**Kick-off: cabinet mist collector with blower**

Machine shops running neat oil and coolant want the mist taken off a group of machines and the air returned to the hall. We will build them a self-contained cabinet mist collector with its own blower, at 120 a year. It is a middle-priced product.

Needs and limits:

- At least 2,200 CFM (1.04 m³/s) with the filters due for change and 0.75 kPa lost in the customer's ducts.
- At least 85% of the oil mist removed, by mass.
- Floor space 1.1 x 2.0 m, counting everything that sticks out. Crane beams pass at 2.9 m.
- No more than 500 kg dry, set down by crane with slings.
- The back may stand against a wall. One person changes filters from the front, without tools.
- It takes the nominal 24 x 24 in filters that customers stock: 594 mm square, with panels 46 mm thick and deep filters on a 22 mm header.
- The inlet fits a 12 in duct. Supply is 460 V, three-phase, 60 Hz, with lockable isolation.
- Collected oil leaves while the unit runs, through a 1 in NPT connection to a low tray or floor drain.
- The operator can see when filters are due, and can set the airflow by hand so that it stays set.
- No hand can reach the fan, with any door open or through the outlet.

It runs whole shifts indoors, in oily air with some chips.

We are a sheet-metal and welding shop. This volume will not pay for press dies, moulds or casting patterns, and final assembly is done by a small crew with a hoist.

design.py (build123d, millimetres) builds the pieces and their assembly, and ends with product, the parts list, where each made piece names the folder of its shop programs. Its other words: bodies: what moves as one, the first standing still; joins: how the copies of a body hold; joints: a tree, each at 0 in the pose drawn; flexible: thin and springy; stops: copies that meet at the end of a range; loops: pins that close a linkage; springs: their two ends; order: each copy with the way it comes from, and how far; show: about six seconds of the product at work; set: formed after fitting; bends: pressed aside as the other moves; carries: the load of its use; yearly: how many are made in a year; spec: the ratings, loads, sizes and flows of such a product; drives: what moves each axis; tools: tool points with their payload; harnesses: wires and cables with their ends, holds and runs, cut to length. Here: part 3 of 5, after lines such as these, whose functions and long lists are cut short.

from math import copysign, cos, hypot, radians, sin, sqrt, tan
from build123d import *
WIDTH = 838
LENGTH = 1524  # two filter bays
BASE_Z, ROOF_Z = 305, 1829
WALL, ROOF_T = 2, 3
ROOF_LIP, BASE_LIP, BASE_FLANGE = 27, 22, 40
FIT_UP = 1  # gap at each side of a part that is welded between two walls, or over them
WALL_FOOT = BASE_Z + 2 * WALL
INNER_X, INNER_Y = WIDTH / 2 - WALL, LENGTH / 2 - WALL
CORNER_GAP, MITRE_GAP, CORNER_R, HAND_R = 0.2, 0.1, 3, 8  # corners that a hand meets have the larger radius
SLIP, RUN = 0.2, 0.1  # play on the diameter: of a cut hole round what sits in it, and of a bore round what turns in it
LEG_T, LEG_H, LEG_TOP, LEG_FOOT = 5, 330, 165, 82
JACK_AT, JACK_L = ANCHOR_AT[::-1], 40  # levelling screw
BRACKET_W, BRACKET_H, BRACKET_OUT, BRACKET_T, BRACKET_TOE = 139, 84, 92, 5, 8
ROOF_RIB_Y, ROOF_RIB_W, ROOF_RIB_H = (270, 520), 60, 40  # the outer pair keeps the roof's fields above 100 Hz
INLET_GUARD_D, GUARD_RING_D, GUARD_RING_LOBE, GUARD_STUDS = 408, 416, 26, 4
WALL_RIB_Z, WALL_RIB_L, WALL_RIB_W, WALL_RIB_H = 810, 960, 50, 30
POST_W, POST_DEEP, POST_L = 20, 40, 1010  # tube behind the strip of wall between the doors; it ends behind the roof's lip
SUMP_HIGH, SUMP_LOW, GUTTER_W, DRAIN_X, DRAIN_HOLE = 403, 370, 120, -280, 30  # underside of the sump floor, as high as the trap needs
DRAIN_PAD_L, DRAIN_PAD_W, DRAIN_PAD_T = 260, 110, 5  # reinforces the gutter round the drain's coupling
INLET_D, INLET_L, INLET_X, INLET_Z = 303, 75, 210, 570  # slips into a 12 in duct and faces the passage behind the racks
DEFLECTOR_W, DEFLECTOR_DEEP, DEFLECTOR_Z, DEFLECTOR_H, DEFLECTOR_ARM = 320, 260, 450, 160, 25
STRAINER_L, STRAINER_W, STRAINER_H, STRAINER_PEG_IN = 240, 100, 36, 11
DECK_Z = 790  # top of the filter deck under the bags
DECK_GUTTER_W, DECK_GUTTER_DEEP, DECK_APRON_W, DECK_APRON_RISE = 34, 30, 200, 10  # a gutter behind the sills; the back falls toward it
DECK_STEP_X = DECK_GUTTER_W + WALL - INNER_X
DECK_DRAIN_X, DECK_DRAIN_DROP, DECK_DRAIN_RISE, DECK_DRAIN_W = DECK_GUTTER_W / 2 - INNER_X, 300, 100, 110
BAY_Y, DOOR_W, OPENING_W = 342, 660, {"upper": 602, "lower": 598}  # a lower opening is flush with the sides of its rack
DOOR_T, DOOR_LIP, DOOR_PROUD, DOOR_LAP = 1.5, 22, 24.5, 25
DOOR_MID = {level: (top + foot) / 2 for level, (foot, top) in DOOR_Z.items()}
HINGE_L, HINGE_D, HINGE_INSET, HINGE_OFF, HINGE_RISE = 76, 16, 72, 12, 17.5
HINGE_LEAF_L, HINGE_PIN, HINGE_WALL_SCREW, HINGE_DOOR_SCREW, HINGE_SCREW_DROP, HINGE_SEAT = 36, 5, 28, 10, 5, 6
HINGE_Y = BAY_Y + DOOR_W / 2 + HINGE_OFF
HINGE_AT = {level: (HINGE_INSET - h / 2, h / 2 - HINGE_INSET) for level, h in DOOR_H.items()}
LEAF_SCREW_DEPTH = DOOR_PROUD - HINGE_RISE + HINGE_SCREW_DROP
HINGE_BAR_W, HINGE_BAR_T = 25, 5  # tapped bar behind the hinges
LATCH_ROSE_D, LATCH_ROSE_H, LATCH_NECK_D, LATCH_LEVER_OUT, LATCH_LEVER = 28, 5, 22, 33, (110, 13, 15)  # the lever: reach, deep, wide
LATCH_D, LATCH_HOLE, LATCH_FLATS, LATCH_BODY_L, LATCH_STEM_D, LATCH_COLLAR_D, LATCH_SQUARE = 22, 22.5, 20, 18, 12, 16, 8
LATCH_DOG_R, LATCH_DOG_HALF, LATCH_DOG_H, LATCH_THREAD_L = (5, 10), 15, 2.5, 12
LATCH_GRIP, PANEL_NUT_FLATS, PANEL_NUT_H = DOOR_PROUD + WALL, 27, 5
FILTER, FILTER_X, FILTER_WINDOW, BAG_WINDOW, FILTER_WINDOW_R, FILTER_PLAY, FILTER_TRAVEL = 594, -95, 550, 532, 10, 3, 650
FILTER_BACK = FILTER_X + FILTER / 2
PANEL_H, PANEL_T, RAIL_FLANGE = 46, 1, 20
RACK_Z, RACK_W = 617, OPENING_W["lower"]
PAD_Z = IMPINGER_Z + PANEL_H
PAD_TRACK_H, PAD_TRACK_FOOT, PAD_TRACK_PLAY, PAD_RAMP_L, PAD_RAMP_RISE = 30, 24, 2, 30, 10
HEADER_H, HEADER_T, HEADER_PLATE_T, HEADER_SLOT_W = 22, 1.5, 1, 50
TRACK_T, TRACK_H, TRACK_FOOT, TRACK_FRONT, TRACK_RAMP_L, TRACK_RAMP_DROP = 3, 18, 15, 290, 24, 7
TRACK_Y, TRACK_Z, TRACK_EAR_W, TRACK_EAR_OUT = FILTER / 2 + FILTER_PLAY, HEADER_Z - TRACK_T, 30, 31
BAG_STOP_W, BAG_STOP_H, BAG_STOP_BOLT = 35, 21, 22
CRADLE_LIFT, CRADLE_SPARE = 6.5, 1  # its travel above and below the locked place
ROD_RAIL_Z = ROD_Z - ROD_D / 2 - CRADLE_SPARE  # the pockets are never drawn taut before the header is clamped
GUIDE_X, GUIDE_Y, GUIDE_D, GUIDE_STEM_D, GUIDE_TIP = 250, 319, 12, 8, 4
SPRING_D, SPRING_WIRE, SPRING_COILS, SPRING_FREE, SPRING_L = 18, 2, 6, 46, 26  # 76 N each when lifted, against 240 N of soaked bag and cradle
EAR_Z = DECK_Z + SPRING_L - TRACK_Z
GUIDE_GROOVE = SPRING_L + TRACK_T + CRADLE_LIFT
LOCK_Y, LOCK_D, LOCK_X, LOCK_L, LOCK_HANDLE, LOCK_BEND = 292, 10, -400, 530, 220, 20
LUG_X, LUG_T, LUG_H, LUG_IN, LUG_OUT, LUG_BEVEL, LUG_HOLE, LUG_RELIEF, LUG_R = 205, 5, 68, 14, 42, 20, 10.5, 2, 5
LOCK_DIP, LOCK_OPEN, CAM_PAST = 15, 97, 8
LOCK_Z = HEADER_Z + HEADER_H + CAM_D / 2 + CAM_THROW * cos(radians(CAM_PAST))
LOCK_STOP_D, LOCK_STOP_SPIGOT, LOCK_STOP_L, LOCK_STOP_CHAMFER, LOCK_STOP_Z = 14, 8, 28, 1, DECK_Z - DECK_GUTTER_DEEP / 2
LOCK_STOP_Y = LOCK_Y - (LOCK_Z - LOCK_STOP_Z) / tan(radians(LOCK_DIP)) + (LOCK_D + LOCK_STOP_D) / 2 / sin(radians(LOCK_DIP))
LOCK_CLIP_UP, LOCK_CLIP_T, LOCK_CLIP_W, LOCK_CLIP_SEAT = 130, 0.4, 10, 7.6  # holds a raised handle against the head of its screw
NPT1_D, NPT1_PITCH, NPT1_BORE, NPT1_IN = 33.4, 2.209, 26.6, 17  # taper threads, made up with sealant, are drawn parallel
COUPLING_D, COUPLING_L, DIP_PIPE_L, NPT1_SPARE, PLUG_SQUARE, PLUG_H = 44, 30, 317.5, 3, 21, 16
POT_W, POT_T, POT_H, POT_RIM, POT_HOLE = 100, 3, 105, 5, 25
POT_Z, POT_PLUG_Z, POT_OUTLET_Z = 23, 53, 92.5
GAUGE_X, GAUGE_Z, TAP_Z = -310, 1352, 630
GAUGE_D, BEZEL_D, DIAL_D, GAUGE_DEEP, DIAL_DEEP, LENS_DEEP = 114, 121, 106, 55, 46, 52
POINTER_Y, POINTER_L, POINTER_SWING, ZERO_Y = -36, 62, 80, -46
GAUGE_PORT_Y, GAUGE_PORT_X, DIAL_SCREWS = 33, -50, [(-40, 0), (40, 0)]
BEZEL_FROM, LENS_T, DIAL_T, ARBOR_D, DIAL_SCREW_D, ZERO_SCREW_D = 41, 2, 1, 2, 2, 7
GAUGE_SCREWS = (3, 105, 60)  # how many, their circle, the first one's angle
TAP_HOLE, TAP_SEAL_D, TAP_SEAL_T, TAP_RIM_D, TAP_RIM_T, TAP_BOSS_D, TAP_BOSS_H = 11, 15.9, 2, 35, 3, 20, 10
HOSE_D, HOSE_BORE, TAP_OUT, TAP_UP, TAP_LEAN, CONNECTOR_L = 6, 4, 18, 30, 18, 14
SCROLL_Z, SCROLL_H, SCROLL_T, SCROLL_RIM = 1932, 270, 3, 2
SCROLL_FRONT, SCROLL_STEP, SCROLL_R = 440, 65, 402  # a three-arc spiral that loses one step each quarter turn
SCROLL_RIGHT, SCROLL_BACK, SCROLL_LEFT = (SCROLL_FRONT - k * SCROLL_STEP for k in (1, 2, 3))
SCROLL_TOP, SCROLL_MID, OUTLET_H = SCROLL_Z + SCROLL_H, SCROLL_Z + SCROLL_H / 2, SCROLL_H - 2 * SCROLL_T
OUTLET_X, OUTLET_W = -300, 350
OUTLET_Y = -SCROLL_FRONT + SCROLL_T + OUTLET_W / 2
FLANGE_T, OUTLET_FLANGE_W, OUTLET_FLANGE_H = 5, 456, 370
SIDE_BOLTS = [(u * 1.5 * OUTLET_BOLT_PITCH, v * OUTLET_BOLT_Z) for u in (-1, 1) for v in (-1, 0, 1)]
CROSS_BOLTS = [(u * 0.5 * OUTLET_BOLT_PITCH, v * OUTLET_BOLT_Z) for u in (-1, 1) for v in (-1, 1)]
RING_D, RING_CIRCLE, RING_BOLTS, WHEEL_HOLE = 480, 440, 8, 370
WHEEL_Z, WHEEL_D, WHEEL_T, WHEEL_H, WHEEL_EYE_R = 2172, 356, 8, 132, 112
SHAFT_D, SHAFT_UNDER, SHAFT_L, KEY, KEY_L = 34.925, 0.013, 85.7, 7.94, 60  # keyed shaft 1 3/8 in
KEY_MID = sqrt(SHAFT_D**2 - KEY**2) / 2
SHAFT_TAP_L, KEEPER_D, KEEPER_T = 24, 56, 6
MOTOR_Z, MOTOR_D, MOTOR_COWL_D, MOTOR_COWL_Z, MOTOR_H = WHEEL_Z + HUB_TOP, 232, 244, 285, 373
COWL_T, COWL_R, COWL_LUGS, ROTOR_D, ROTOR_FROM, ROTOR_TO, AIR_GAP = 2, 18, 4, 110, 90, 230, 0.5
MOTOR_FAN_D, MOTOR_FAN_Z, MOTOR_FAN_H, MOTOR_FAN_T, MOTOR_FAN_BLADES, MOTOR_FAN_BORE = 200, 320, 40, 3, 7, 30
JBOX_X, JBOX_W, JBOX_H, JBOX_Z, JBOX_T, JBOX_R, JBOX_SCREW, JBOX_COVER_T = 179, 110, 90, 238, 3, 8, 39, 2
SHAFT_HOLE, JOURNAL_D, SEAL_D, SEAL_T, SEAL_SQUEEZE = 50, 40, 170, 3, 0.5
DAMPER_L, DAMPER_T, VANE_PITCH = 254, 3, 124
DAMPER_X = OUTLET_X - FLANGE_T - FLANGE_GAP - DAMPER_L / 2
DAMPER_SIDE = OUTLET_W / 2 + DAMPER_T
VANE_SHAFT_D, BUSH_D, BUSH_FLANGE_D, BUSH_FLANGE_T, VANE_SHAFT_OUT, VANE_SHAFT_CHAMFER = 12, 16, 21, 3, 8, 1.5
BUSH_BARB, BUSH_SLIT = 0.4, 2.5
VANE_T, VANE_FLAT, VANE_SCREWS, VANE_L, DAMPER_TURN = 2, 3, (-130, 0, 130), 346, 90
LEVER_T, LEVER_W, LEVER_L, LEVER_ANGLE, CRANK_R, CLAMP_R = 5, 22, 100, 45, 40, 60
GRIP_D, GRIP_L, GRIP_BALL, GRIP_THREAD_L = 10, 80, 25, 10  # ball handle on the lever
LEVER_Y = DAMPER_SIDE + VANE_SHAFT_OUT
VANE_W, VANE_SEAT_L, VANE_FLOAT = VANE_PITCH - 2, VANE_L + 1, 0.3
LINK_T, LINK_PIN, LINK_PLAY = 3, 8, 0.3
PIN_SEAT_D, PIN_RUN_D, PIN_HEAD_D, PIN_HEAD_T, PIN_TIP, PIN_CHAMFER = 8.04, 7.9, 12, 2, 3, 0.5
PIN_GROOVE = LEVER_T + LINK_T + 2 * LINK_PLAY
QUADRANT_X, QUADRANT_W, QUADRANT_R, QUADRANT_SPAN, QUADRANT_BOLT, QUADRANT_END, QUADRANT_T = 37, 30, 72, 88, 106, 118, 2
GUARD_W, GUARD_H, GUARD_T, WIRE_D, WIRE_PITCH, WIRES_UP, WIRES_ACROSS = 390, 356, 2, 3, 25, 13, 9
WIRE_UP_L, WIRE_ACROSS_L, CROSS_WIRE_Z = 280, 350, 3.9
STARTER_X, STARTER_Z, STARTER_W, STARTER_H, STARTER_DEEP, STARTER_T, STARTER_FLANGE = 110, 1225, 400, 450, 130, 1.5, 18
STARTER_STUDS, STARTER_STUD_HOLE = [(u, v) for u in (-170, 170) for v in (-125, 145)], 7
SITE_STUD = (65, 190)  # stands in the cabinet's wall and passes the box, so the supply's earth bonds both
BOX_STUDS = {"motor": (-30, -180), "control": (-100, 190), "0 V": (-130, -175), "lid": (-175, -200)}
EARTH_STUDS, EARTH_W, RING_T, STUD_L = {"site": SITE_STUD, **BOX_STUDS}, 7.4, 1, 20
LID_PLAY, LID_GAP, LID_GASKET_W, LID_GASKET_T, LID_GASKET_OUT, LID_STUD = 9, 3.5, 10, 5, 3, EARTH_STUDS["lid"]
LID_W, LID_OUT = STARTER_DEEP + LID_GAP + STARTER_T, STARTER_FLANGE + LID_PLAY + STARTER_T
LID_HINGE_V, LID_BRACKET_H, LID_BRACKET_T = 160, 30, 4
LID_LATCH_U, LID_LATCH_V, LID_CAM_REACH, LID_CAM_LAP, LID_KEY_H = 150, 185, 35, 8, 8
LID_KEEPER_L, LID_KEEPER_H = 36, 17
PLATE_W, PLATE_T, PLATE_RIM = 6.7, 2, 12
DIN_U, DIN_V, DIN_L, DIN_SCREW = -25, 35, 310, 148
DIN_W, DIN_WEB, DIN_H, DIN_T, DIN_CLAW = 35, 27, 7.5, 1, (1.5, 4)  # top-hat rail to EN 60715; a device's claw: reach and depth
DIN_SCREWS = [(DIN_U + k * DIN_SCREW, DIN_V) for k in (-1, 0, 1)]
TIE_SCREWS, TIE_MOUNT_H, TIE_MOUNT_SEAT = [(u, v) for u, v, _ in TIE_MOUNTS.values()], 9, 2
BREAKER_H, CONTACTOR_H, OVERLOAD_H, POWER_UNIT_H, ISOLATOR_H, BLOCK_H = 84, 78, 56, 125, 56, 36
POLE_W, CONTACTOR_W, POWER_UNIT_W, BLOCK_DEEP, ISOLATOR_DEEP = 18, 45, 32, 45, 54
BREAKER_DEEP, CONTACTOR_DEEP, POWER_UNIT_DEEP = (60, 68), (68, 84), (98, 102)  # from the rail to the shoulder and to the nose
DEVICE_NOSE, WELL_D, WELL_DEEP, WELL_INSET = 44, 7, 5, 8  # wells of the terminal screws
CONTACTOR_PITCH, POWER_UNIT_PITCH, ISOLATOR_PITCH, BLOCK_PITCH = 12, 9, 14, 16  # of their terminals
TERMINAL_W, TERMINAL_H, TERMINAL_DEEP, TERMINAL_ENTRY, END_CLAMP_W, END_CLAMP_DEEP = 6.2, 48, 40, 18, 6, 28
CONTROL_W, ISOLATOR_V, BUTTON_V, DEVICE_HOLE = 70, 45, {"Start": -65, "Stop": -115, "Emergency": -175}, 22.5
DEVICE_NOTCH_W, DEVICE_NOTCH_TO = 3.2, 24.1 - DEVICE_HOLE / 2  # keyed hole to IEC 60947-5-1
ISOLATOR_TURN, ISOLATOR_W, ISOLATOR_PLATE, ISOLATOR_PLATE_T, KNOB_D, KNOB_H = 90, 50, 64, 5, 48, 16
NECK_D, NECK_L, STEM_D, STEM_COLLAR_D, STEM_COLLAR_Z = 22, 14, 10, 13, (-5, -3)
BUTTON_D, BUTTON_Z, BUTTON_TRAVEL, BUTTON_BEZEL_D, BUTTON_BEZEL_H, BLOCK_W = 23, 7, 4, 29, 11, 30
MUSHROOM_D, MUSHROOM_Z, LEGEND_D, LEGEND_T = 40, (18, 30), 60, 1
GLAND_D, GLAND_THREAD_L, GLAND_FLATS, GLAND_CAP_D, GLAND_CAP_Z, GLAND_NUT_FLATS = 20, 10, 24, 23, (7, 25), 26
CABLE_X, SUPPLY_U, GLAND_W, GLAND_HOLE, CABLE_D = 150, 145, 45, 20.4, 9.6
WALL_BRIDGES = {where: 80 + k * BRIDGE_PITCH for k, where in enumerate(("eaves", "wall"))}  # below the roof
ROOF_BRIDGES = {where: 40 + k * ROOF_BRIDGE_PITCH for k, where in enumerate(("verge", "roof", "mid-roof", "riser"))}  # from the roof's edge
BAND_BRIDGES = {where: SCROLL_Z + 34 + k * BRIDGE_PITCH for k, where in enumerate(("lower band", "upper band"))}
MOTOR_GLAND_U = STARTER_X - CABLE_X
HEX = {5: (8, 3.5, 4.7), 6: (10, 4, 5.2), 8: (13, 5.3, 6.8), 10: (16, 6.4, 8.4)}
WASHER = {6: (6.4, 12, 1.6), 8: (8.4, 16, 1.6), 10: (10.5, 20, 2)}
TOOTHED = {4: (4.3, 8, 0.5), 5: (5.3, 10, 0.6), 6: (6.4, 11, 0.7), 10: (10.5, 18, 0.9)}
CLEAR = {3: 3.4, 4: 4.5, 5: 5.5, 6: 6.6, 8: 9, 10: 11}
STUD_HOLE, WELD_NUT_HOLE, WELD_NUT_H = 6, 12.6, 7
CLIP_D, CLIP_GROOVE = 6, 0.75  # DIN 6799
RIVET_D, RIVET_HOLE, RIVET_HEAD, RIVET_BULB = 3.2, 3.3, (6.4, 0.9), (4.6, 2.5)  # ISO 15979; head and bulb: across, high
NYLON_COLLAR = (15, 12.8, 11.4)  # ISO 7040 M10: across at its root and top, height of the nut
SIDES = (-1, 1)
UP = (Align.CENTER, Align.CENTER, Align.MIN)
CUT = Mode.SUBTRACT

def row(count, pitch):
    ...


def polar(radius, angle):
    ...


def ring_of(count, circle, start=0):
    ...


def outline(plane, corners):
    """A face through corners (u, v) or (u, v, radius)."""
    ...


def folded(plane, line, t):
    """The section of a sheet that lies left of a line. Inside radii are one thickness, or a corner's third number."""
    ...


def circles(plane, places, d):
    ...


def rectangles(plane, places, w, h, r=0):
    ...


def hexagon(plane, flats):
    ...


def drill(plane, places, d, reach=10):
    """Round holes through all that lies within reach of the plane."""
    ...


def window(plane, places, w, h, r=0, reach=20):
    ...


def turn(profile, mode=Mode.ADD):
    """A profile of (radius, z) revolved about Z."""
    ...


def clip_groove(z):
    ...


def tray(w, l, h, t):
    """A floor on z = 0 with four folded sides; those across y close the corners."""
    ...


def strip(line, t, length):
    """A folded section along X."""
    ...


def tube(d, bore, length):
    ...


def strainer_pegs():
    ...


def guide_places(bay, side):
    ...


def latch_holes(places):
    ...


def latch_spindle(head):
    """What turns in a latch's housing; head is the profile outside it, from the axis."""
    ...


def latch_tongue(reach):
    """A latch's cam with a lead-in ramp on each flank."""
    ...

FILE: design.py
def make_motor_shaft():
    r, journal, rotor, tail = (SHAFT_D - SHAFT_UNDER) / 2, JOURNAL_D / 2, ROTOR_D / 2, MOTOR_FAN_BORE / 2
    end, top = Plane.XY.offset(-SHAFT_L), MOTOR_FAN_Z + MOTOR_FAN_H
    with BuildPart() as piece:
        turn([(0, -SHAFT_L), (r - 1, -SHAFT_L), (r, 1 - SHAFT_L), (r, 0), (journal, 0), (journal, ROTOR_FROM), (rotor, ROTOR_FROM), (rotor, ROTOR_TO),
              (journal, ROTOR_TO), (journal, MOTOR_FAN_Z), (tail, MOTOR_FAN_Z), (tail, top), (0, top)])
        extrude(rectangles(end, [(KEY_MID, 0)], KEY, KEY), KEY_L, mode=CUT)
        drill(end, [(0, 0)], 10, SHAFT_TAP_L)
    return piece.part


def make_conduit_box_cover():
    with BuildPart() as piece:
        extrude(rectangles(Plane.XY, [(0, 0)], JBOX_W, JBOX_H, JBOX_R), JBOX_COVER_T)
        drill(Plane.XY, [(0, s * JBOX_SCREW) for s in SIDES], CLEAR[4])
    return piece.part


# Outlet damper and guard

def damper_channel(length, flange, holes):
    """The web lies on z = 0, the air runs along Y, and holes are (x, z) in both flanges."""
    y = DAMPER_L / 2
    extrude(folded(Plane.YZ, [(-y, flange), (-y, 0), (y, 0), (y, flange)], DAMPER_T), length / 2, both=True)
    drill(Plane.XZ, holes, CLEAR[10], y)


def damper_side(quadrant):
    with BuildPart() as piece:
        damper_channel(OUTLET_FLANGE_H, (OUTLET_FLANGE_W - OUTLET_W) / 2, [(v, u - OUTLET_W / 2) for u, v in SIDE_BOLTS if u > 0])
        drill(Plane.XY, [(x, 0) for x in row(2, VANE_PITCH)], BUSH_D)
        if quadrant:
            drill(Plane.XY, [(s * QUADRANT_BOLT + VANE_PITCH / 2, QUADRANT_X) for s in SIDES], CLEAR[6])
    return piece.part


def make_damper_plain_side():
    return damper_side(False)


def make_damper_lever_side():
    return damper_side(True)


def make_damper_cross_channel():
    with BuildPart() as piece:
        damper_channel(OUTLET_W, OUTLET_FLANGE_H / 2 - VANE_PITCH, [(u, v - VANE_PITCH) for u, v in CROSS_BOLTS if v > 0])
    return piece.part


def make_damper_vane():
    with BuildPart() as piece:
        extrude(rectangles(Plane.XY, [(0, 0)], VANE_W, VANE_L, VANE_T), VANE_T)
        drill(Plane.XY, [(0, y) for y in VANE_SCREWS], CLEAR[5])
    return piece.part


def make_damper_shaft():
    """Along Y, with a flat on top for the vane."""
    with BuildPart() as piece:
        extrude(circles(Plane.XZ.offset(LEVER_Y), [(0, 0)], VANE_SHAFT_D), -2 * LEVER_Y - LEVER_T)
        chamfer(piece.edges().filter_by(GeomType.CIRCLE), VANE_SHAFT_CHAMFER)
        extrude(rectangles(Plane.XY.offset(VANE_FLAT), [(0, 0)], VANE_SHAFT_D, VANE_SEAT_L), VANE_SHAFT_D, mode=CUT)
        drill(Plane.XY, [(0, y) for y in VANE_SCREWS], 5)
    return piece.part


def make_damper_bush():
    """A slit clip bearing, whose barb springs out behind the sheet; the shaft then keeps it open."""
    bore, seat, flange, inside = (VANE_SHAFT_D + RUN) / 2, BUSH_D / 2, BUSH_FLANGE_D / 2, DAMPER_SIDE - VANE_L / 2 - VANE_FLOAT
    with BuildPart() as piece:
        turn([(bore, -inside), (seat - SLIP, -inside), (seat + BUSH_BARB, -DAMPER_T - SLIP), (seat, -DAMPER_T - SLIP), (seat, 0), (flange, 0),
              (flange, BUSH_FLANGE_T, 2), (bore, BUSH_FLANGE_T)])
        window(Plane.XY, [(seat, 0)], BUSH_D, BUSH_SLIT)
    return piece.part


def damper_arm(handle):
    """The crank points along -X, the handle along +X."""
    with BuildPart() as piece:
        with BuildSketch():
            with Locations(((handle - CRANK_R) / 2, 0)):
                SlotCenterToCenter(handle + CRANK_R, LEVER_W)
        extrude(amount=LEVER_T)
        drill(Plane.XY, [(0, 0)], VANE_SHAFT_D + SLIP)
        drill(Plane.XY, [(-CRANK_R, 0)], LINK_PIN)
        if handle:
            drill(Plane.XY, [(CLAMP_R, 0)], 6)
            drill(Plane.XY, [(handle, 0)], 8)
    return piece.part


def make_damper_lever():
    return damper_arm(LEVER_L)


def make_damper_crank():
    return damper_arm(0)


def make_damper_handle():
    """Stands out beyond the quadrant and the duct's flanges; a spanner draws its collar tight on the lever."""
    with BuildPart() as piece:
        hex_head(*HEX[8][:2])
        shank(8, GRIP_THREAD_L)
        Cylinder(GRIP_D / 2, GRIP_L, align=UP)
        with Locations((0, 0, GRIP_L)):
            Sphere(GRIP_BALL / 2)
    return piece.part


def make_damper_link():
    with BuildPart() as piece:
        with BuildSketch():
            SlotCenterToCenter(VANE_PITCH, LEVER_W)
        extrude(amount=LINK_T)
        drill(Plane.XY, [(x, 0) for x in row(2, VANE_PITCH)], LINK_PIN + LINK_PLAY)
    return piece.part


def make_link_pin():
    """Pressed through its crank from behind; the groove takes a DIN 6799 clip."""
    head, seat, run, end = PIN_HEAD_D / 2, PIN_SEAT_D / 2, PIN_RUN_D / 2, PIN_GROOVE + PIN_TIP
    with BuildPart() as piece:
        turn([(0, -PIN_HEAD_T), (head, -PIN_HEAD_T), (head, 0), (seat, 0), (seat, LEVER_T - PIN_CHAMFER), (run, LEVER_T), (run, end), (0, end)])
        chamfer(piece.edges().sort_by(Axis.Z)[-1], PIN_CHAMFER)
        clip_groove(PIN_GROOVE + CLIP_GROOVE / 2)
    return piece.part


def make_damper_quadrant():
    """A bridge over the lever; the origin is on the upper vane's axis."""
    rise, span, end = VANE_SHAFT_OUT + LEVER_T, QUADRANT_SPAN, QUADRANT_END
    with BuildPart() as piece:
        line = [(-end, 0), (-span, 0), (-span, rise), (span, rise), (span, 0), (end, 0)]
        extrude(folded(Plane.YZ.offset(QUADRANT_X), line, QUADRANT_T), QUADRANT_W / 2, both=True)
        with BuildSketch(Plane.XY.offset(rise)):
            Circle(QUADRANT_R)
            split(bisect_by=Plane.YZ.offset(QUADRANT_X))
        extrude(amount=QUADRANT_T)
        with BuildSketch(Plane.XY.offset(rise)):
            with BuildLine(mode=Mode.PRIVATE):
                arc = CenterArc((0, 0), CLAMP_R, 0.2 - DAMPER_TURN / 2, DAMPER_TURN - 0.4)
            SlotArc(arc, CLEAR[6])
        extrude(amount=QUADRANT_T, mode=CUT)
        drill(Plane.XY, [(QUADRANT_X, s * QUADRANT_BOLT) for s in SIDES], CLEAR[6])
    return piece.part


def make_guard_frame():
    with BuildPart() as piece:
        extrude(rectangles(Plane.XY, [(0, 0)], GUARD_W, GUARD_H, HAND_R), GUARD_T)
        window(Plane.XY, [(0, 0)], OUTLET_W, 2 * VANE_PITCH, CORNER_R)
        drill(Plane.XY, CROSS_BOLTS, CLEAR[10])
    return piece.part


def make_guard_mesh():
    with BuildPart() as piece:
        extrude(circles(Plane.XZ, [(u, WIRE_D / 2) for u in row(WIRES_UP, WIRE_PITCH)], WIRE_D), WIRE_UP_L / 2, both=True)
        extrude(circles(Plane.YZ, [(v, CROSS_WIRE_Z) for v in row(WIRES_ACROSS, WIRE_PITCH)], WIRE_D), WIRE_ACROSS_L / 2, both=True)
    return piece.part


# Starter: x to the right as one faces it, y up, z out from the wall

def device_holes(plane, places):
    """Holes for 22 mm devices, with the notch that keeps each from turning."""
    drill(plane, places, DEVICE_HOLE)
    window(plane, [(u + DEVICE_NOTCH_TO / 2, v) for u, v in places], DEVICE_NOTCH_TO, DEVICE_NOTCH_W)


def make_starter_box():
    """A tray whose rim is folded outward as a land for the lid's gasket; the upper and lower flanges fill the corners."""
    x, y, t, rim = STARTER_W / 2, STARTER_H / 2, STARTER_T, STARTER_DEEP - STARTER_T
    with BuildPart() as piece:
        tray(STARTER_W, STARTER_H, rim - t, t)
        for plane, half, bend, land in ((Plane.XZ, x, y - t - CORNER_GAP, y + t - CORNER_GAP), (Plane.YZ, y, x, x + STARTER_FLANGE)):
            for side in (plane, plane.rotated((0, 0, 180))):
                extrude(folded(side, [(half, rim - 3 * t), (half, rim), (half + STARTER_FLANGE, rim)], t), bend, both=True)
                extrude(rectangles(side, [(half + (t + STARTER_FLANGE) / 2, rim + t / 2)], STARTER_FLANGE - t, t), land, both=True)
        drill(Plane.XY, [*STARTER_STUDS, SITE_STUD], STARTER_STUD_HOLE)
        drill(Plane.XY, BOX_STUDS.values(), STUD_HOLE)
        drill(Plane.XZ.offset(-y), [(SUPPLY_U, GLAND_W), (MOTOR_GLAND_U, GLAND_W)], GLAND_HOLE)
        device_holes(Plane.YZ.offset(x), [(v, CONTROL_W) for v in (ISOLATOR_V, *BUTTON_V.values())])
    return piece.part


def make_starter_lid():
    with BuildPart() as piece:
        tray(STARTER_W + 2 * LID_OUT, STARTER_H + 2 * LID_OUT, DOOR_LIP, STARTER_T)
        latch_holes([(LID_LATCH_U, s * LID_LATCH_V) for s in SIDES])
        leaves = [(s * LID_HINGE_V + k * HINGE_DOOR_SCREW, LEAF_SCREW_DEPTH) for s in SIDES for k in SIDES]
        drill(Plane.YZ.offset(-STARTER_W / 2 - LID_OUT), leaves, CLEAR[5])
        drill(Plane.XY, [(LID_STUD[0], -LID_STUD[1])], STUD_HOLE)
    return piece.part


def make_lid_bracket():
    """Carries a hinge beside the starter box, whose wall is y = 0."""
    pin = LID_OUT + HINGE_OFF
    with BuildPart() as piece:
        extrude(folded(Plane.YZ, [(pin + HINGE_OFF, 0), (0, 0), (0, -LID_BRACKET_H)], LID_BRACKET_T), HINGE_L / 2, both=True)
        drill(Plane.XY, [(s * HINGE_WALL_SCREW, pin) for s in SIDES], 5)
    return piece.part


def make_lid_keeper():
    reach = STARTER_W / 2 - STARTER_T - LID_LATCH_U - LID_CAM_REACH + LID_CAM_LAP
    return strip([(0, LID_KEEPER_H), (0, 0), (reach, 0)], WALL, LID_KEEPER_L)


def make_lid_latch_insert():
    """It takes a square key, so the box opens only with a tool."""
    face = -LATCH_ROSE_H - LATCH_DOG_H
    with BuildPart() as piece:
        latch_spindle([(0, face), (LATCH_NECK_D / 2, face)])
        extrude(rectangles(Plane.XY.offset(face), [(0, 0)], LATCH_SQUARE, LATCH_SQUARE, 1), -LID_KEY_H)
    return piece.part


def make_lid_latch_cam():
    with BuildPart() as piece:
        latch_tongue(LID_CAM_REACH)
    return piece.part


def make_starter_gasket():
    w, h = STARTER_W + 2 * LID_GASKET_OUT, STARTER_H + 2 * LID_GASKET_OUT
    with BuildPart() as piece:
        extrude(rectangles(Plane.XY, [(0, 0)], w + 2 * LID_GASKET_W, h + 2 * LID_GASKET_W, LID_GASKET_W), LID_GASKET_T)
        window(Plane.XY, [(0, 0)], w, h, 2)
    return piece.part


def make_starter_plate():
    (left, low), (right, high) = STARTER_STUDS[0], STARTER_STUDS[-1]
    with BuildPart() as piece:
        extrude(rectangles(Plane.XY, [(0, (low + high) / 2)], right - left + 2 * PLATE_RIM, high - low + 2 * PLATE_RIM, 4), PLATE_T)
        drill(Plane.XY, STARTER_STUDS, STARTER_STUD_HOLE)
        drill(Plane.XY, DIN_SCREWS + TIE_SCREWS, 4)
    return piece.part


def make_tie_mount():
    """A saddle for wires along Y; the tie passes over the sunk screw."""
    with BuildPart() as piece:
        extrude(rectangles(Plane.XY, [(0, 0)], 22, 15, 2), TIE_MOUNT_H)
        drill(Plane.XY, [(0, 0)], CLEAR[4])
        drill(Plane.XY.offset(TIE_MOUNT_H), [(0, 0)], 9, TIE_MOUNT_H - TIE_MOUNT_SEAT)
        window(Plane.YZ, [(0, TIE_MOUNT_H - 3.2)], 6, 2.4)
    return piece.part


def make_din_rail():
    brim, web, rise, r = DIN_W / 2, DIN_WEB / 2, DIN_H - DIN_T, DIN_T / 2
    with BuildPart() as piece:
        line = [(-brim, rise), (-web, rise, r), (-web, 0, r), (web, 0, r), (web, rise, r), (brim, rise)]
        extrude(folded(Plane.YZ, line, DIN_T), DIN_L / 2, both=True)
        drill(Plane.XY, [(u, 0) for u in row(3, DIN_SCREW)], CLEAR[4])
    return piece.part


def rail_housing(w, side):
    """A housing whose claws clip on the rail, the face of which is z = 0; side is its upper half from the foot to the front."""
    reach, deep = DIN_CLAW
    half = [(DIN_W / 2, 0), (DIN_W / 2, -DIN_T), (DIN_W / 2 - reach, -DIN_T), (DIN_W / 2 - reach, -deep), (side[0][0], -deep), *side]
    extrude(outline(Plane.YZ, half + [(-v, z) for v, z in half[::-1]]), w / 2, both=True)


def rail_device(w, h, shoulder, deep, poles, pitch):
    """A unit with a row of screw terminals above and below its nose."""
    rail_housing(w, [(h / 2, shoulder), (DEVICE_NOSE / 2, shoulder), (DEVICE_NOSE / 2, deep)])
    drill(Plane.XY.offset(shoulder), [(u, s * (h / 2 - WELL_INSET)) for u in row(poles, pitch) for s in SIDES], WELL_D, WELL_DEEP)


def make_terminal():
    """A feed-through screw terminal for 4 mm2; the earth terminal has the same outline."""
    with BuildPart() as piece:
        rail_housing(TERMINAL_W, [(TERMINAL_H / 2, END_CLAMP_DEEP), (TERMINAL_H / 4, TERMINAL_DEEP)])
        drill(Plane.XY.offset(TERMINAL_DEEP), [(0, v) for v in row(2, 16)], 4.5)
    return piece.part


def make_end_clamp():
    with BuildPart() as piece:
        rail_housing(END_CLAMP_W, [(TERMINAL_H / 2, TERMINAL_ENTRY), (TERMINAL_H / 4, END_CLAMP_DEEP)])
        drill(Plane.XY.offset(END_CLAMP_DEEP), [(0, 0)], 4.5)
    return piece.part


def breaker(poles):
    with BuildPart() as piece:
        rail_device(poles * POLE_W, BREAKER_H, *BREAKER_DEEP, poles, POLE_W)
        extrude(rectangles(Plane.XY.offset(BREAKER_DEEP[1]), [(0, 6)], poles * POLE_W - 6, 8, 2), 9)
    return piece.part


def make_circuit_breaker():
    return breaker(3)


def make_control_breaker():
    return breaker(2)


def make_power_unit():
    with BuildPart() as piece:
        rail_device(POWER_UNIT_W, POWER_UNIT_H, *POWER_UNIT_DEEP, 3, POWER_UNIT_PITCH)
    return piece.part


def make_contactor():
    with BuildPart() as piece:
        rail_device(CONTACTOR_W, CONTACTOR_H, *CONTACTOR_DEEP, 3, CONTACTOR_PITCH)
    return piece.part


def make_overload_relay():
    """Plugs into the contactor's lower terminals, at y = 0; it has a current dial and a reset button."""
    deep = CONTACTOR_DEEP[0]
    with BuildPart() as piece:
        extrude(rectangles(Plane.XY, [(0, -OVERLOAD_H / 2)], CONTACTOR_W, OVERLOAD_H), deep)
        extrude(circles(Plane.XY.offset(deep), [(u, -OVERLOAD_H / 3) for u in row(2, CONTACTOR_W / 2)], 11), 5)
        drill(Plane.XY.offset(deep), [(u, WELL_INSET - OVERLOAD_H) for u in row(3, CONTACTOR_PITCH)], WELL_D, WELL_DEEP)
    return piece.part


def panel_block(w, h, deep):
    """What a 22 mm device has behind its panel; z = 0 is the panel's outside."""
    with BuildPart() as piece:
        extrude(rectangles(Plane.XY.offset(-STARTER_T - PANEL_NUT_H), [(0, 0)], w, h, CORNER_R), -deep)
        drill(Plane.XY, [(0, 0)], NECK_D, NECK_L + 2)
    return piece.part


def make_isolator():
    return panel_block(ISOLATOR_H, ISOLATOR_W, ISOLATOR_DEEP)


def make_contact_block():
    return panel_block(BLOCK_H, BLOCK_W, BLOCK_DEEP)


def device_neck(travel):
    """The threaded neck of a 22 mm device with its key, bored for the stem and collar of what moves in it."""
    (low, high), stem, room = STEM_COLLAR_Z, (STEM_D + RUN) / 2, (STEM_COLLAR_D + 1) / 2
    extrude(circles(Plane.XY, [(0, 0)], NECK_D), -NECK_L)
    extrude(rectangles(Plane.XY, [(DEVICE_NOTCH_TO / 2 - SLIP, 0)], DEVICE_NOTCH_TO, DEVICE_NOTCH_W - SLIP), RUN - STARTER_T)
    turn([(0, low - travel), (room, low - travel), (room, high), (stem, high), (stem, BUTTON_BEZEL_H), (0, BUTTON_BEZEL_H)], CUT)


def device_stem():
    (low, high), stem, collar = STEM_COLLAR_Z, STEM_D / 2, STEM_COLLAR_D / 2
    turn([(0, low), (collar, low), (collar, high), (stem, high), (stem, BUTTON_Z), (0, BUTTON_Z)])


def knob(d, foot, top, radius):
    turn([(0, foot), (d / 2, foot), (d / 2, top, radius), (0, top)])


def make_isolator_plate():
    with BuildPart() as piece:
        extrude(rectangles(Plane.XY, [(0, 0)], ISOLATOR_PLATE, ISOLATOR_PLATE, 5), ISOLATOR_PLATE_T)
        device_neck(RUN)
    return piece.part


def make_isolator_knob():
    with BuildPart() as piece:
        device_stem()
        knob(KNOB_D, ISOLATOR_PLATE_T + RUN, KNOB_H, CORNER_R)
        extrude(rectangles(Plane.XY.offset(ISOLATOR_PLATE_T + 1), [(0, 0)], 12, KNOB_D + 8, 4), 26)
        drill(Plane.YZ, [(KNOB_D / 2 - 6, KNOB_H + 8)], 7)  # for a padlock
    return piece.part


def make_button_bezel():
    with BuildPart() as piece:
        knob(BUTTON_BEZEL_D, 0, BUTTON_BEZEL_H, 2)
        extrude(circles(Plane.XY.offset(BUTTON_Z - BUTTON_TRAVEL - 0.5), [(0, 0)], BUTTON_D + SLIP), BUTTON_BEZEL_H, mode=CUT)
        device_neck(BUTTON_TRAVEL)
    return piece.part


def make_flush_button():
    with BuildPart() as piece:
        device_stem()
        knob(BUTTON_D, BUTTON_Z, BUTTON_BEZEL_H - 1, 1)
    return piece.part


def make_emergency_button():
    with BuildPart() as piece:
        device_stem()
        extrude(circles(Plane.XY.offset(BUTTON_Z), [(0, 0)], BUTTON_D), MUSHROOM_Z[0] - BUTTON_Z)
        knob(MUSHROOM_D, *MUSHROOM_Z, HAND_R)
    return piece.part


def make_stop_legend():
    """The yellow ground of the emergency stop."""
    with BuildPart() as piece:
        Cylinder(LEGEND_D / 2, LEGEND_T, align=UP)
        device_holes(Plane.XY, [(0, 0)])
    return piece.part


def make_cable_gland():
    """M20 x 1.5, closed on the cable."""
    cap, top = GLAND_CAP_Z
    with BuildPart() as piece:
        extrude(circles(Plane.XY.offset(cap), [(0, 0)], GLAND_D), -cap - GLAND_THREAD_L)
        knob(GLAND_CAP_D, cap, top, 5)
        extrude(hexagon(Plane.XY, GLAND_FLATS), 4)
        extrude(hexagon(Plane.XY.offset(cap), GLAND_FLATS), 10)
        drill(Plane.XY, [(0, 0)], CABLE_D, top)
    return piece.part


def make_gland_nut():
    return lock_nut(GLAND_D, GLAND_NUT_FLATS, PANEL_NUT_H)


# Fasteners

def hex_head(flats, height):
    corner = flats / sqrt(3) + 0.01
    bevel = 0.8 * (corner - flats / 2)
    extrude(hexagon(Plane.XY, flats), height)
    turn([(0, 0), (0.49 * flats, 0), (corner, bevel), (corner, height - bevel), (0.49 * flats, height), (0, height)], Mode.INTERSECT)


def shank(d, length):
    tip = min(0.6, 0.12 * d)
    turn([(0, -length), (d / 2 - tip, -length), (d / 2, tip - length), (d / 2, 0), (0, 0)])


def hex_bolt(d, length):
    with BuildPart() as piece:
        hex_head(*HEX[d][:2])
        shank(d, length)
    return piece.part


def lock_nut(d, flats, height):
    with BuildPart() as piece:
        hex_head(flats, height)
        drill(Plane.XY, [(0, 0)], d)
    return piece.part


def hex_nut(d):
    return lock_nut(d, HEX[d][0], HEX[d][2])


def washer(d, kind=WASHER):
    bore, outside, t = kind[d]
    return tube(outside, bore, t)


def cap_screw(d, length):
    with BuildPart() as piece:
        Cylinder(0.85 * d, d, align=UP)
        shank(d, length)
        extrude(hexagon(Plane.XY.offset(d), 0.8 * d), -d / 2, mode=CUT)
    return piece.part


def button_screw(d, length):
    with BuildPart() as piece:
        turn([(0, 0), (0.95 * d, 0), (0.95 * d, 0.1 * d), (0.75 * d, 0.38 * d, 0.6 * d), (0.4 * d, 0.55 * d), (0, 0.55 * d)])
        shank(d, length)
        extrude(hexagon(Plane.XY.offset(0.55 * d), 0.6 * d), -0.35 * d, mode=CUT)
    return piece.part


def set_screw(d, length):
    with BuildPart() as piece:
        shank(d, length)
        extrude(hexagon(Plane.XY, d / 2), -0.58 * d, mode=CUT)
    return piece.part


def make_nylon_nut():
    (root, top, height), body = NYLON_COLLAR, HEX[10][2]
    with BuildPart() as piece:
        hex_head(HEX[10][0], body)
        turn([(0, body), (root / 2, body), (top / 2, height), (0, height)])
        drill(Plane.XY, [(0, 0)], 10, height)
    return piece.part


def make_blind_rivet():
    """As set through a header rail and its corner."""
    (head, rise), (bulb, drop), r, grip = RIVET_HEAD, RIVET_BULB, RIVET_D / 2, 2 * HEADER_T
    with BuildPart() as piece:
        turn([(0, -grip - drop), (r, -grip - drop), (bulb / 2, -grip - drop / 2), (bulb / 2, -grip), (r, -grip), (r, 0), (head / 2, 0),
              (head / 2, rise / 3), (r, rise), (0, rise)])
    return piece.part


def make_weld_nut():
    with BuildPart() as piece:
        extrude(hexagon(Plane.XY, 17), WELD_NUT_H)
        extrude(circles(Plane.XY, [(0, 0)], WELD_NUT_HOLE - 0.1), -1)
        drill(Plane.XY, [(0, 0)], 10)
    return piece.part


def make_clinch_stud():
    # its flush head and clinch ribs are left out
    with BuildPart() as piece:
        Cylinder(STUD_HOLE / 2, STUD_L, align=UP)
    return piece.part


def make_wing_nut():
    with BuildPart() as piece:
        turn([(0, 0), (6, 0), (4.8, 7.8), (0, 7.8)])
        for s in SIDES:
            extrude(outline(Plane.XZ, [(s * 4, 1.5), (s * 11.4, 7.2), (s * 15, 13.8), (s * 10.2, 15.6), (s * 4, 7.5)]), 1.2, both=True)
        drill(Plane.XY, [(0, 0)], 6)
    return piece.part


def make_e_clip():
    with BuildPart() as piece:
        turn([(3, 0), (6, 0), (6, 0.7), (3, 0.7)])
        window(Plane.XY, [(5, 0)], 10, 5.2)
    return piece.part


# Where the copies stand, how they are joined, and the order in which they go together

X, Y, Z = Vector(1, 0, 0), Vector(0, 1, 0), Vector(0, 0, 1)
BAYS = {-1: "near", 1: "far"}
places, joins, joints, stops, loops, springs, bends, bodies = {}, [], [], [], [], [], [], {"cabinet": []}


def facing(origin, z_dir, x_dir=None):
    return Plane(origin=origin, x_dir=x_dir, z_dir=z_dir).location


def put(piece, *where):
    """Notes where further copies of a piece stand, and gives their names."""
    known = places.setdefault(piece, [])
    known.extend(where)
    return [f"{piece}-{n + 1}" for n in range(len(known) - len(where), len(known))]


def locked(piece, d, *seats):
    """Toothed washers on these seats, and a screw or nut on each."""
    return put(f"Toothed washer M{d}", *seats), put(piece, *[at * Pos(0, 0, TOOTHED[d][2]) for at in seats])


def copies(piece, shape):
    return [place * shape for place in places[piece]]


def join(these, those, how="weld"):
    joins.extend([a, b, how] for a in these for b in those)


def join_pairs(these, those, how="weld"):
    joins.extend([a, b, how] for a, b in zip(these, those))

def step(names, way=None, travel=40):
    return {"put": list(names)} if way is None else {"put": list(names), "from": way, "travel": travel}


def led(names, *moves):
    """A step with several straight moves, from the place outward."""
    return {"put": list(names), "path": list(moves)}


def swung(move, at, axis, angle):
    """A step that ends with a turn into place."""
    return {**move, "turn": {"at": at, "axis": axis, "angle": angle}}


def aside(name, steps):
    return {"group": name, "steps": steps}


def group(name, steps, way, travel):
    return [aside(name, steps), step([f"@{name}"], way, travel)]


def joint(name, kind, members, at, axis, on="cabinet", **more):
    bodies[name] = members
    joints.append({"name": name, "type": kind, "on": on, "moves": name, "at": at, "axis": axis, **more})


def stop(name, at, a, b):
    stops.append({"joint": name, "at": at, "between": [a, b]})


def spot(frame, *point):
    return (frame * Pos(*point)).position


def hinge_frames(bay, level):
    return [facing((-WIDTH / 2 - HINGE_RISE, bay * HINGE_Y, DOOR_MID[level] + v), Z * -bay, Y * -bay) for v in HINGE_AT[level]]


def lock_axis(bay, side, x):
    return Vector(x, bay * BAY_Y + side * LOCK_Y, LOCK_Z)


def lock_way(side, angle):
    """Across a lock bar: 0 points at the bag, 90 up."""
    inward, up = polar(1, angle)
    return Vector(0, -side * inward, up)


def clip_seat(bay, side):
    raised, toward_bag = lock_way(side, LOCK_OPEN), lock_way(side, LOCK_OPEN - 90)
    return facing(lock_axis(bay, side, LOCK_X) + raised * LOCK_CLIP_UP - toward_bag * LOCK_CLIP_SEAT, toward_bag, raised)


GAUGE = facing((GAUGE_X, -LENGTH / 2, GAUGE_Z), -Y, X)
TAP = facing((GAUGE_X, -LENGTH / 2, TAP_Z), -Y, X) * Rot(0, 0, -TAP_LEAN)
STARTER = facing((STARTER_X, LENGTH / 2, STARTER_Z), Y, -X)
DAMPER = Pos(DAMPER_X, OUTLET_Y, SCROLL_MID)
MOTOR, WHEEL = Pos(0, 0, MOTOR_Z), Pos(0, 0, WHEEL_Z)
BAND_R = SCROLL_R - SCROLL_STEP + SCROLL_T
BAND_OUT = Vector(CABLE_X - SCROLL_RIGHT + BAND_R, sqrt(BAND_R**2 - (CABLE_X - SCROLL_RIGHT + BAND_R) ** 2))
BRIDGES = {**{where: facing((CABLE_X, LENGTH / 2, ROOF_Z - drop), Y, X) for where, drop in WALL_BRIDGES.items()},
           **{where: Pos(CABLE_X, LENGTH / 2 - inset, ROOF_Z) for where, inset in ROOF_BRIDGES.items()},
           **{where: facing((CABLE_X, SCROLL_BACK - BAND_R + BAND_OUT.Y, z), BAND_OUT, BAND_OUT.cross(Z)) for where, z in BAND_BRIDGES.items()}}
RING, ROOF_RING = ring_of(RING_BOLTS, RING_CIRCLE), ring_of(RING_BOLTS, RING_CIRCLE, 180 / RING_BOLTS)
racks, guides, bag_stops, lock_stops, bridges = {}, {}, {}, {}, {}


def build_deck():
    deck = put("Filter deck", Pos(0, 0, DECK_Z - WALL))
    steps = [step(deck)]
    for bay, name in BAYS.items():
        y = bay * BAY_Y
        racks[bay] = put("Prefilter rack", Pos(0, y, RACK_Z))
        ledges = put("Pad track", *[facing(((FILTER_BACK - INNER_X) / 2, y + s * RACK_W / 2, PAD_Z + PANEL_H + PAD_TRACK_PLAY), Z, X * -s) for s in SIDES])
        lugs = put("Lock lug", *[facing((FILTER_X + k * LUG_X, y + s * LOCK_Y, DECK_Z), X * s, Y * s) for k in SIDES for s in SIDES])
        for s in SIDES:
            guides[bay, s] = put("Cradle guide", *[Pos(*p, DECK_Z) for p in guide_places(bay, s)])
            lock_stops[bay, s], = put("Lock stop", facing((DECK_STEP_X, y + s * LOCK_STOP_Y, LOCK_STOP_Z), -X))
        on_deck, pegs = lugs + guides[bay, -1] + guides[bay, 1], [lock_stops[bay, s] for s in SIDES]
        join(ledges, racks[bay])
        join(racks[bay] + on_deck + pegs, deck)
        steps += [step(pegs, -X), step(on_deck, Z), *group(f"{name} rack", [step(racks[bay]), step(ledges, Z, 180)], -Z, 60)]
    drain = put("Deck drain", facing((DECK_DRAIN_X, 0, DECK_Z - DECK_GUTTER_DEEP), Z, -Y))
    join(drain, deck)
    return steps + [step(drain, -Z, 200)]


def build_cabinet():
    """MIG welded; the wet seams and the roof's lip are continuous."""
    # no weld bead is drawn, nor those that close the folded corners of roof, brackets, doors and starter box
    near = put("Gauge wall", Pos(0, -LENGTH / 2, WALL_FOOT))
    far = put("Inlet wall", Pos(0, LENGTH / 2, WALL_FOOT))
    front = put("Door wall", facing((-WIDTH / 2, 0, WALL_FOOT), X, Y))
    walls, rib_z = near + far + front, WALL_RIB_Z + WALL_RIB_L / 2
    ribs = {s: put("Wall stiffener", facing((0, s * (INNER_Y - WALL_RIB_H), rib_z), Y * s, Z),
                   facing((INNER_X - WALL_RIB_H, s * LENGTH / 4, rib_z), X, Z)) for s in SIDES}
    boss = put("Tap flange", facing((GAUGE_X, -INNER_Y, TAP_Z), Y))
    collar = put("Inlet collar", facing((INLET_X, INNER_Y, INLET_Z), Y, Z))
    deflector = put("Inlet deflector", Pos(INLET_X, INNER_Y, DEFLECTOR_Z))
    studs = put("Stud M6x20", *[STARTER * Pos(*p, -WALL) for p in STARTER_STUDS]) + put("Earth stud", STARTER * Pos(*SITE_STUD, -WALL))
    bridges.update({where: put("Cable bridge", frame) for where, frame in BRIDGES.items()})
    on_wall, on_roof = ([bridges[where][0] for where in these] for these in (WALL_BRIDGES, ROOF_BRIDGES))
    floor = put("Sump floor", Pos(0, 0, SUMP_LOW))
    drain_pad = put("Drain pad", Pos(DRAIN_X, 0, SUMP_LOW - DRAIN_PAD_T))
    coupling = put("Drain coupling", Pos(DRAIN_X, 0, SUMP_LOW - COUPLING_L))
    pegs = put("Strainer peg", *[Pos(*p, SUMP_LOW) for p in strainer_pegs()])
    frames = [name for level, mid in DOOR_MID.items()
              for name in put(f"{level.title()} door frame", *[facing((-WIDTH / 2, s * BAY_Y, mid), -X, -Y) for s in SIDES])]
    clip_plates = put("Clip plate", *[clip_seat(bay, s) for bay in BAYS for s in SIDES])
    post = put("Door post", Pos(POST_DEEP / 2 - INNER_X, 0, WALL_RIB_Z))
    hinge_bars = [name for level, mid in DOOR_MID.items()
                  for name in put(f"{level.title()} hinge bar", *[facing((HINGE_BAR_T / 2 - INNER_X, s * HINGE_Y, mid), X, Z) for s in SIDES])]
    rails = put("Rod rail", *[facing((0, bay * BAY_Y + s * (OPENING_W["upper"] / 2 + WALL), ROD_RAIL_Z - WALL), Z, X * -s) for bay in BAYS for s in SIDES])
    roof = put("Roof", facing((0, 0, ROOF_Z), -Z, X))
    roof_ribs = put("Roof stiffener", *[Pos(0, s * y, ROOF_Z - ROOF_T - ROOF_RIB_H) for y in ROOF_RIB_Y for s in SIDES])
    nuts = put("Weld nut", *[facing((*p, ROOF_Z - ROOF_T), -Z) for p in ROOF_RING])
    guard_studs = put("Stud M6x20", *[facing((*p, ROOF_Z), -Z) for p in ring_of(GUARD_STUDS, RING_CIRCLE)])
    eaves = [facing((s * (WIDTH - BRACKET_W) / 2, k * (LENGTH / 2 + FIT_UP + ROOF_T), ROOF_Z), Z, X * -k) for k in SIDES for s in SIDES]
    pads = put("Bracket pad", *[at * facing((0, 0, -(BRACKET_H + ROOF_LIP) / 2), Y, X) for at in eaves])
    brackets = put("Lifting bracket", *[at * facing((0, -BRACKET_OUT, 0), -Z, -X) for at in eaves])
    ends = put("End base rail", *[facing((0, s * (LENGTH / 2 + WALL), BASE_Z), Z, X * -s) for s in SIDES])
    sides = put("Side base rail", *[facing((s * (WIDTH / 2 + WALL), 0, BASE_Z), Z, Y * s) for s in SIDES])
    join(ribs[-1] + boss + pads[:2] + ends[:1] + sides[1:] + rails[:2] + far + front, near)
    join(studs, far, "press")
    join(ribs[1] + collar + deflector + on_wall + pads[2:] + ends[1:] + sides[1:] + rails[2:] + front, far)
    join(front, frames + post + hinge_bars + clip_plates + rails + sides[:1])
    join(floor + ["Filter deck-1"] + roof, walls)
    join(drain_pad + pegs, floor)
    join(coupling, drain_pad)
    join(roof, roof_ribs + nuts + on_roof + brackets)
    join(guard_studs, roof, "press")
    join_pairs(brackets, pads)
    steps = [step(near), step(ribs[-1], Z, 1050),
             *group("inlet wall", [step(far), step(studs, -Y, 800), step(ribs[1], Z, 1050), step(collar + on_wall, Y)], Y, 100),
             *group("deck", build_deck(), -Z, 600), step(boss + deflector, -Z, 400),
             *group("sump", [step(floor), step(pegs, Z), step(drain_pad, -Z), step(coupling, -Z)], -Z, 100),
             *group("door wall", [step(front), step(frames, -X), step(post + hinge_bars, X), step(clip_plates, X)], -X, 80),
             step(rails, Z, 320),
             *group("roof", [step(roof), step(guard_studs, Z), step(nuts, -Z), step(roof_ribs, -Z), step(on_roof, Z)], Z, 80),
             step(pads[:2], -Y), step(pads[2:], Y, 100), step(brackets, Z, 120), step(ends, -Z, 60), step(sides, -Z, 60)]
    jacks = []
    for k, (sx, sy) in enumerate(((-1, -1), (1, -1), (1, 1), (-1, 1))):
        corner = Pos(sx * (WIDTH / 2 + WALL + LEG_T), sy * (LENGTH / 2 + WALL + LEG_T)) * Rot(0, 0, 90 * k)
        leg, cap, foot = put("Leg", corner), put("Leg cap", corner * Pos(0, 0, BASE_Z - LEG_T)), put("Foot pad", corner)
        nut = put("Weld nut", corner * Pos(*JACK_AT, LEG_T))
        jacks.append(corner * Pos(*JACK_AT))
        join(cap + foot, leg)
        join(nut, foot)
        join([ends[sy > 0], sides[sx > 0]], leg + cap)
        steps += group(f"leg {k + 1}", [step(foot), step(nut, Z), step(leg, Z), step(cap, Z)], -Z, 350)
    for jack in jacks:
        inward = spot(jack, LEG_FOOT, LEG_FOOT) - jack.position
        screw, lock = put("Bolt M10x40", jack * Pos(0, 0, JACK_L)), put("Nut M10", jack * Pos(0, 0, LEG_T + WELD_NUT_H))
        steps += [led(lock, Z * 20, inward), led(screw, Z * JACK_L, inward)]
    strainer = put("Chip strainer", facing((DRAIN_X, 0, SUMP_LOW + WALL + STRAINER_H), -Z, X))
    join(strainer, floor, "rests")
    return steps + [led(strainer, Z * 30, Y * -BAY_Y, Z * 70, X * -400)]


def build_trap():
    """A weldment that screws into the sump's coupling; it is filled with oil before the first start."""
    pot, floor, lid = (put(f"Trap {part}", Pos(DRAIN_X, 0, POT_Z + lift)) for part, lift in (("pot", 0), ("floor", -POT_T), ("lid", POT_H)))
    pipe = put("Dip pipe", Pos(DRAIN_X, 0, SUMP_LOW - COUPLING_L + NPT1_IN - DIP_PIPE_L))
    mouths = [facing((DRAIN_X + s * (POT_W / 2 + COUPLING_L), 0, z), X * -s) for s, z in zip(SIDES, (POT_PLUG_Z, POT_OUTLET_Z))]
    clean_out, outlet = put("Drain coupling", *mouths)
    plug = put("Trap plug", facing(mouths[0].position, -X, Y))
    join(floor + lid + [clean_out, outlet], pot)
    join(pipe, lid)
    return group("trap", [step(floor), step(pot, Z), step([clean_out], -X), step([outlet], X), step(lid, Z), step(pipe, Z, 120), step(plug, -X)], -Z, 380)


def build_gauge():
    """Its three screws pass the wall with sealant under their heads."""
    dial = GAUGE * Pos(0, 0, DIAL_DEEP)
    pivot = dial * Pos(0, POINTER_Y) * Rot(0, 0, 90 + POINTER_SWING / 2)
    pointer = put("Gauge pointer", pivot)
    unit = [*(put(f"Gauge {part}", GAUGE)[0] for part in ("case", "bezel", "lens", "dial")), *pointer,
            *put("Gauge dial screw", *[dial * Pos(*p) for p in DIAL_SCREWS]), *put("Gauge zero screw", GAUGE * Pos(0, ZERO_Y, LENS_DEEP + LENS_T))]
    low, high = (GAUGE * facing((GAUGE_PORT_X, s * GAUGE_PORT_Y, TAP_OUT), -X) for s in SIDES)
    screws = put("Screw M3x8", *[GAUGE * facing((*p, -WALL), -Z) for p in ring_of(*GAUGE_SCREWS)])
    joint("pointer", "hinge", pointer, pivot.position, Y, range=[0, POINTER_SWING], holds_by="load")
    ports = [step(unit), step(put("Port plug", low) + put("Hose connector", high), -X)]
    behind = GAUGE * facing((0, 0, -WALL), -Z)
    from_inside = screws, put("Tap seal", behind), put("Clean side tap", behind * Pos(0, 0, TAP_SEAL_T))
    return [*group("gauge", ports, -Y, 130), *(led(names, Y * 200, X * -300) for names in from_inside), step(put("Hose elbow", TAP), -Y, 120)]


def build_cradle(bay, after):
    name, y, out = f"{BAYS[bay]} cradle", bay * BAY_Y, X * -WIDTH
    tracks, steps = [], []
    for side, hand in zip(SIDES, ("Right", "Left")):
        feet, inward = [Vector(*p, DECK_Z) for p in guide_places(bay, side)], Y * (-60 * side)
        coils = put("Cradle spring", *map(Pos, feet))
        tracks += put(f"{hand} bag track", Pos(FILTER_X, y + side * TRACK_Y, TRACK_Z))
        clips = put("E-clip", *[Pos(foot + Z * GUIDE_GROOVE) for foot in feet])
        springs.extend({"copy": coil, "from": ["cabinet", foot], "to": [name, foot + Z * SPRING_L]} for coil, foot in zip(coils, feet))
        steps += [led(coils, Z * 45, inward, out), led(tracks[-1:], Z * 15, inward, out), led(clips, X * -15, inward, out)]
    on_ears = Pos(FILTER_BACK, y, TRACK_Z + EAR_Z + TRACK_T)
    bag_stops[bay] = put("Bag stop", on_ears)
    washers, bolts = locked("Bolt M5x10", 5, *[on_ears * Pos(BAG_STOP_BOLT, s * GUIDE_Y, TRACK_T) for s in SIDES])
    joint(name, "slide", tracks + bag_stops[bay] + washers + bolts, Vector(FILTER_X, y, TRACK_Z), Z, range=[-CRADLE_SPARE, CRADLE_LIFT], after=after)
    stop(name, -CRADLE_SPARE, tracks[-1], guides[bay, 1][0])
    stop(name, CRADLE_LIFT, tracks[-1], clips[0])
    return [*steps, swung(led(bag_stops[bay], Z * 70, Y * 80, out), spot(on_ears, 0, -TRACK_Y - TRACK_EAR_OUT), X, 40),
            *(led([names[k]], Z * 70, Y * (-60 * side), out) for k, side in enumerate(SIDES) for names in (washers, bolts))]
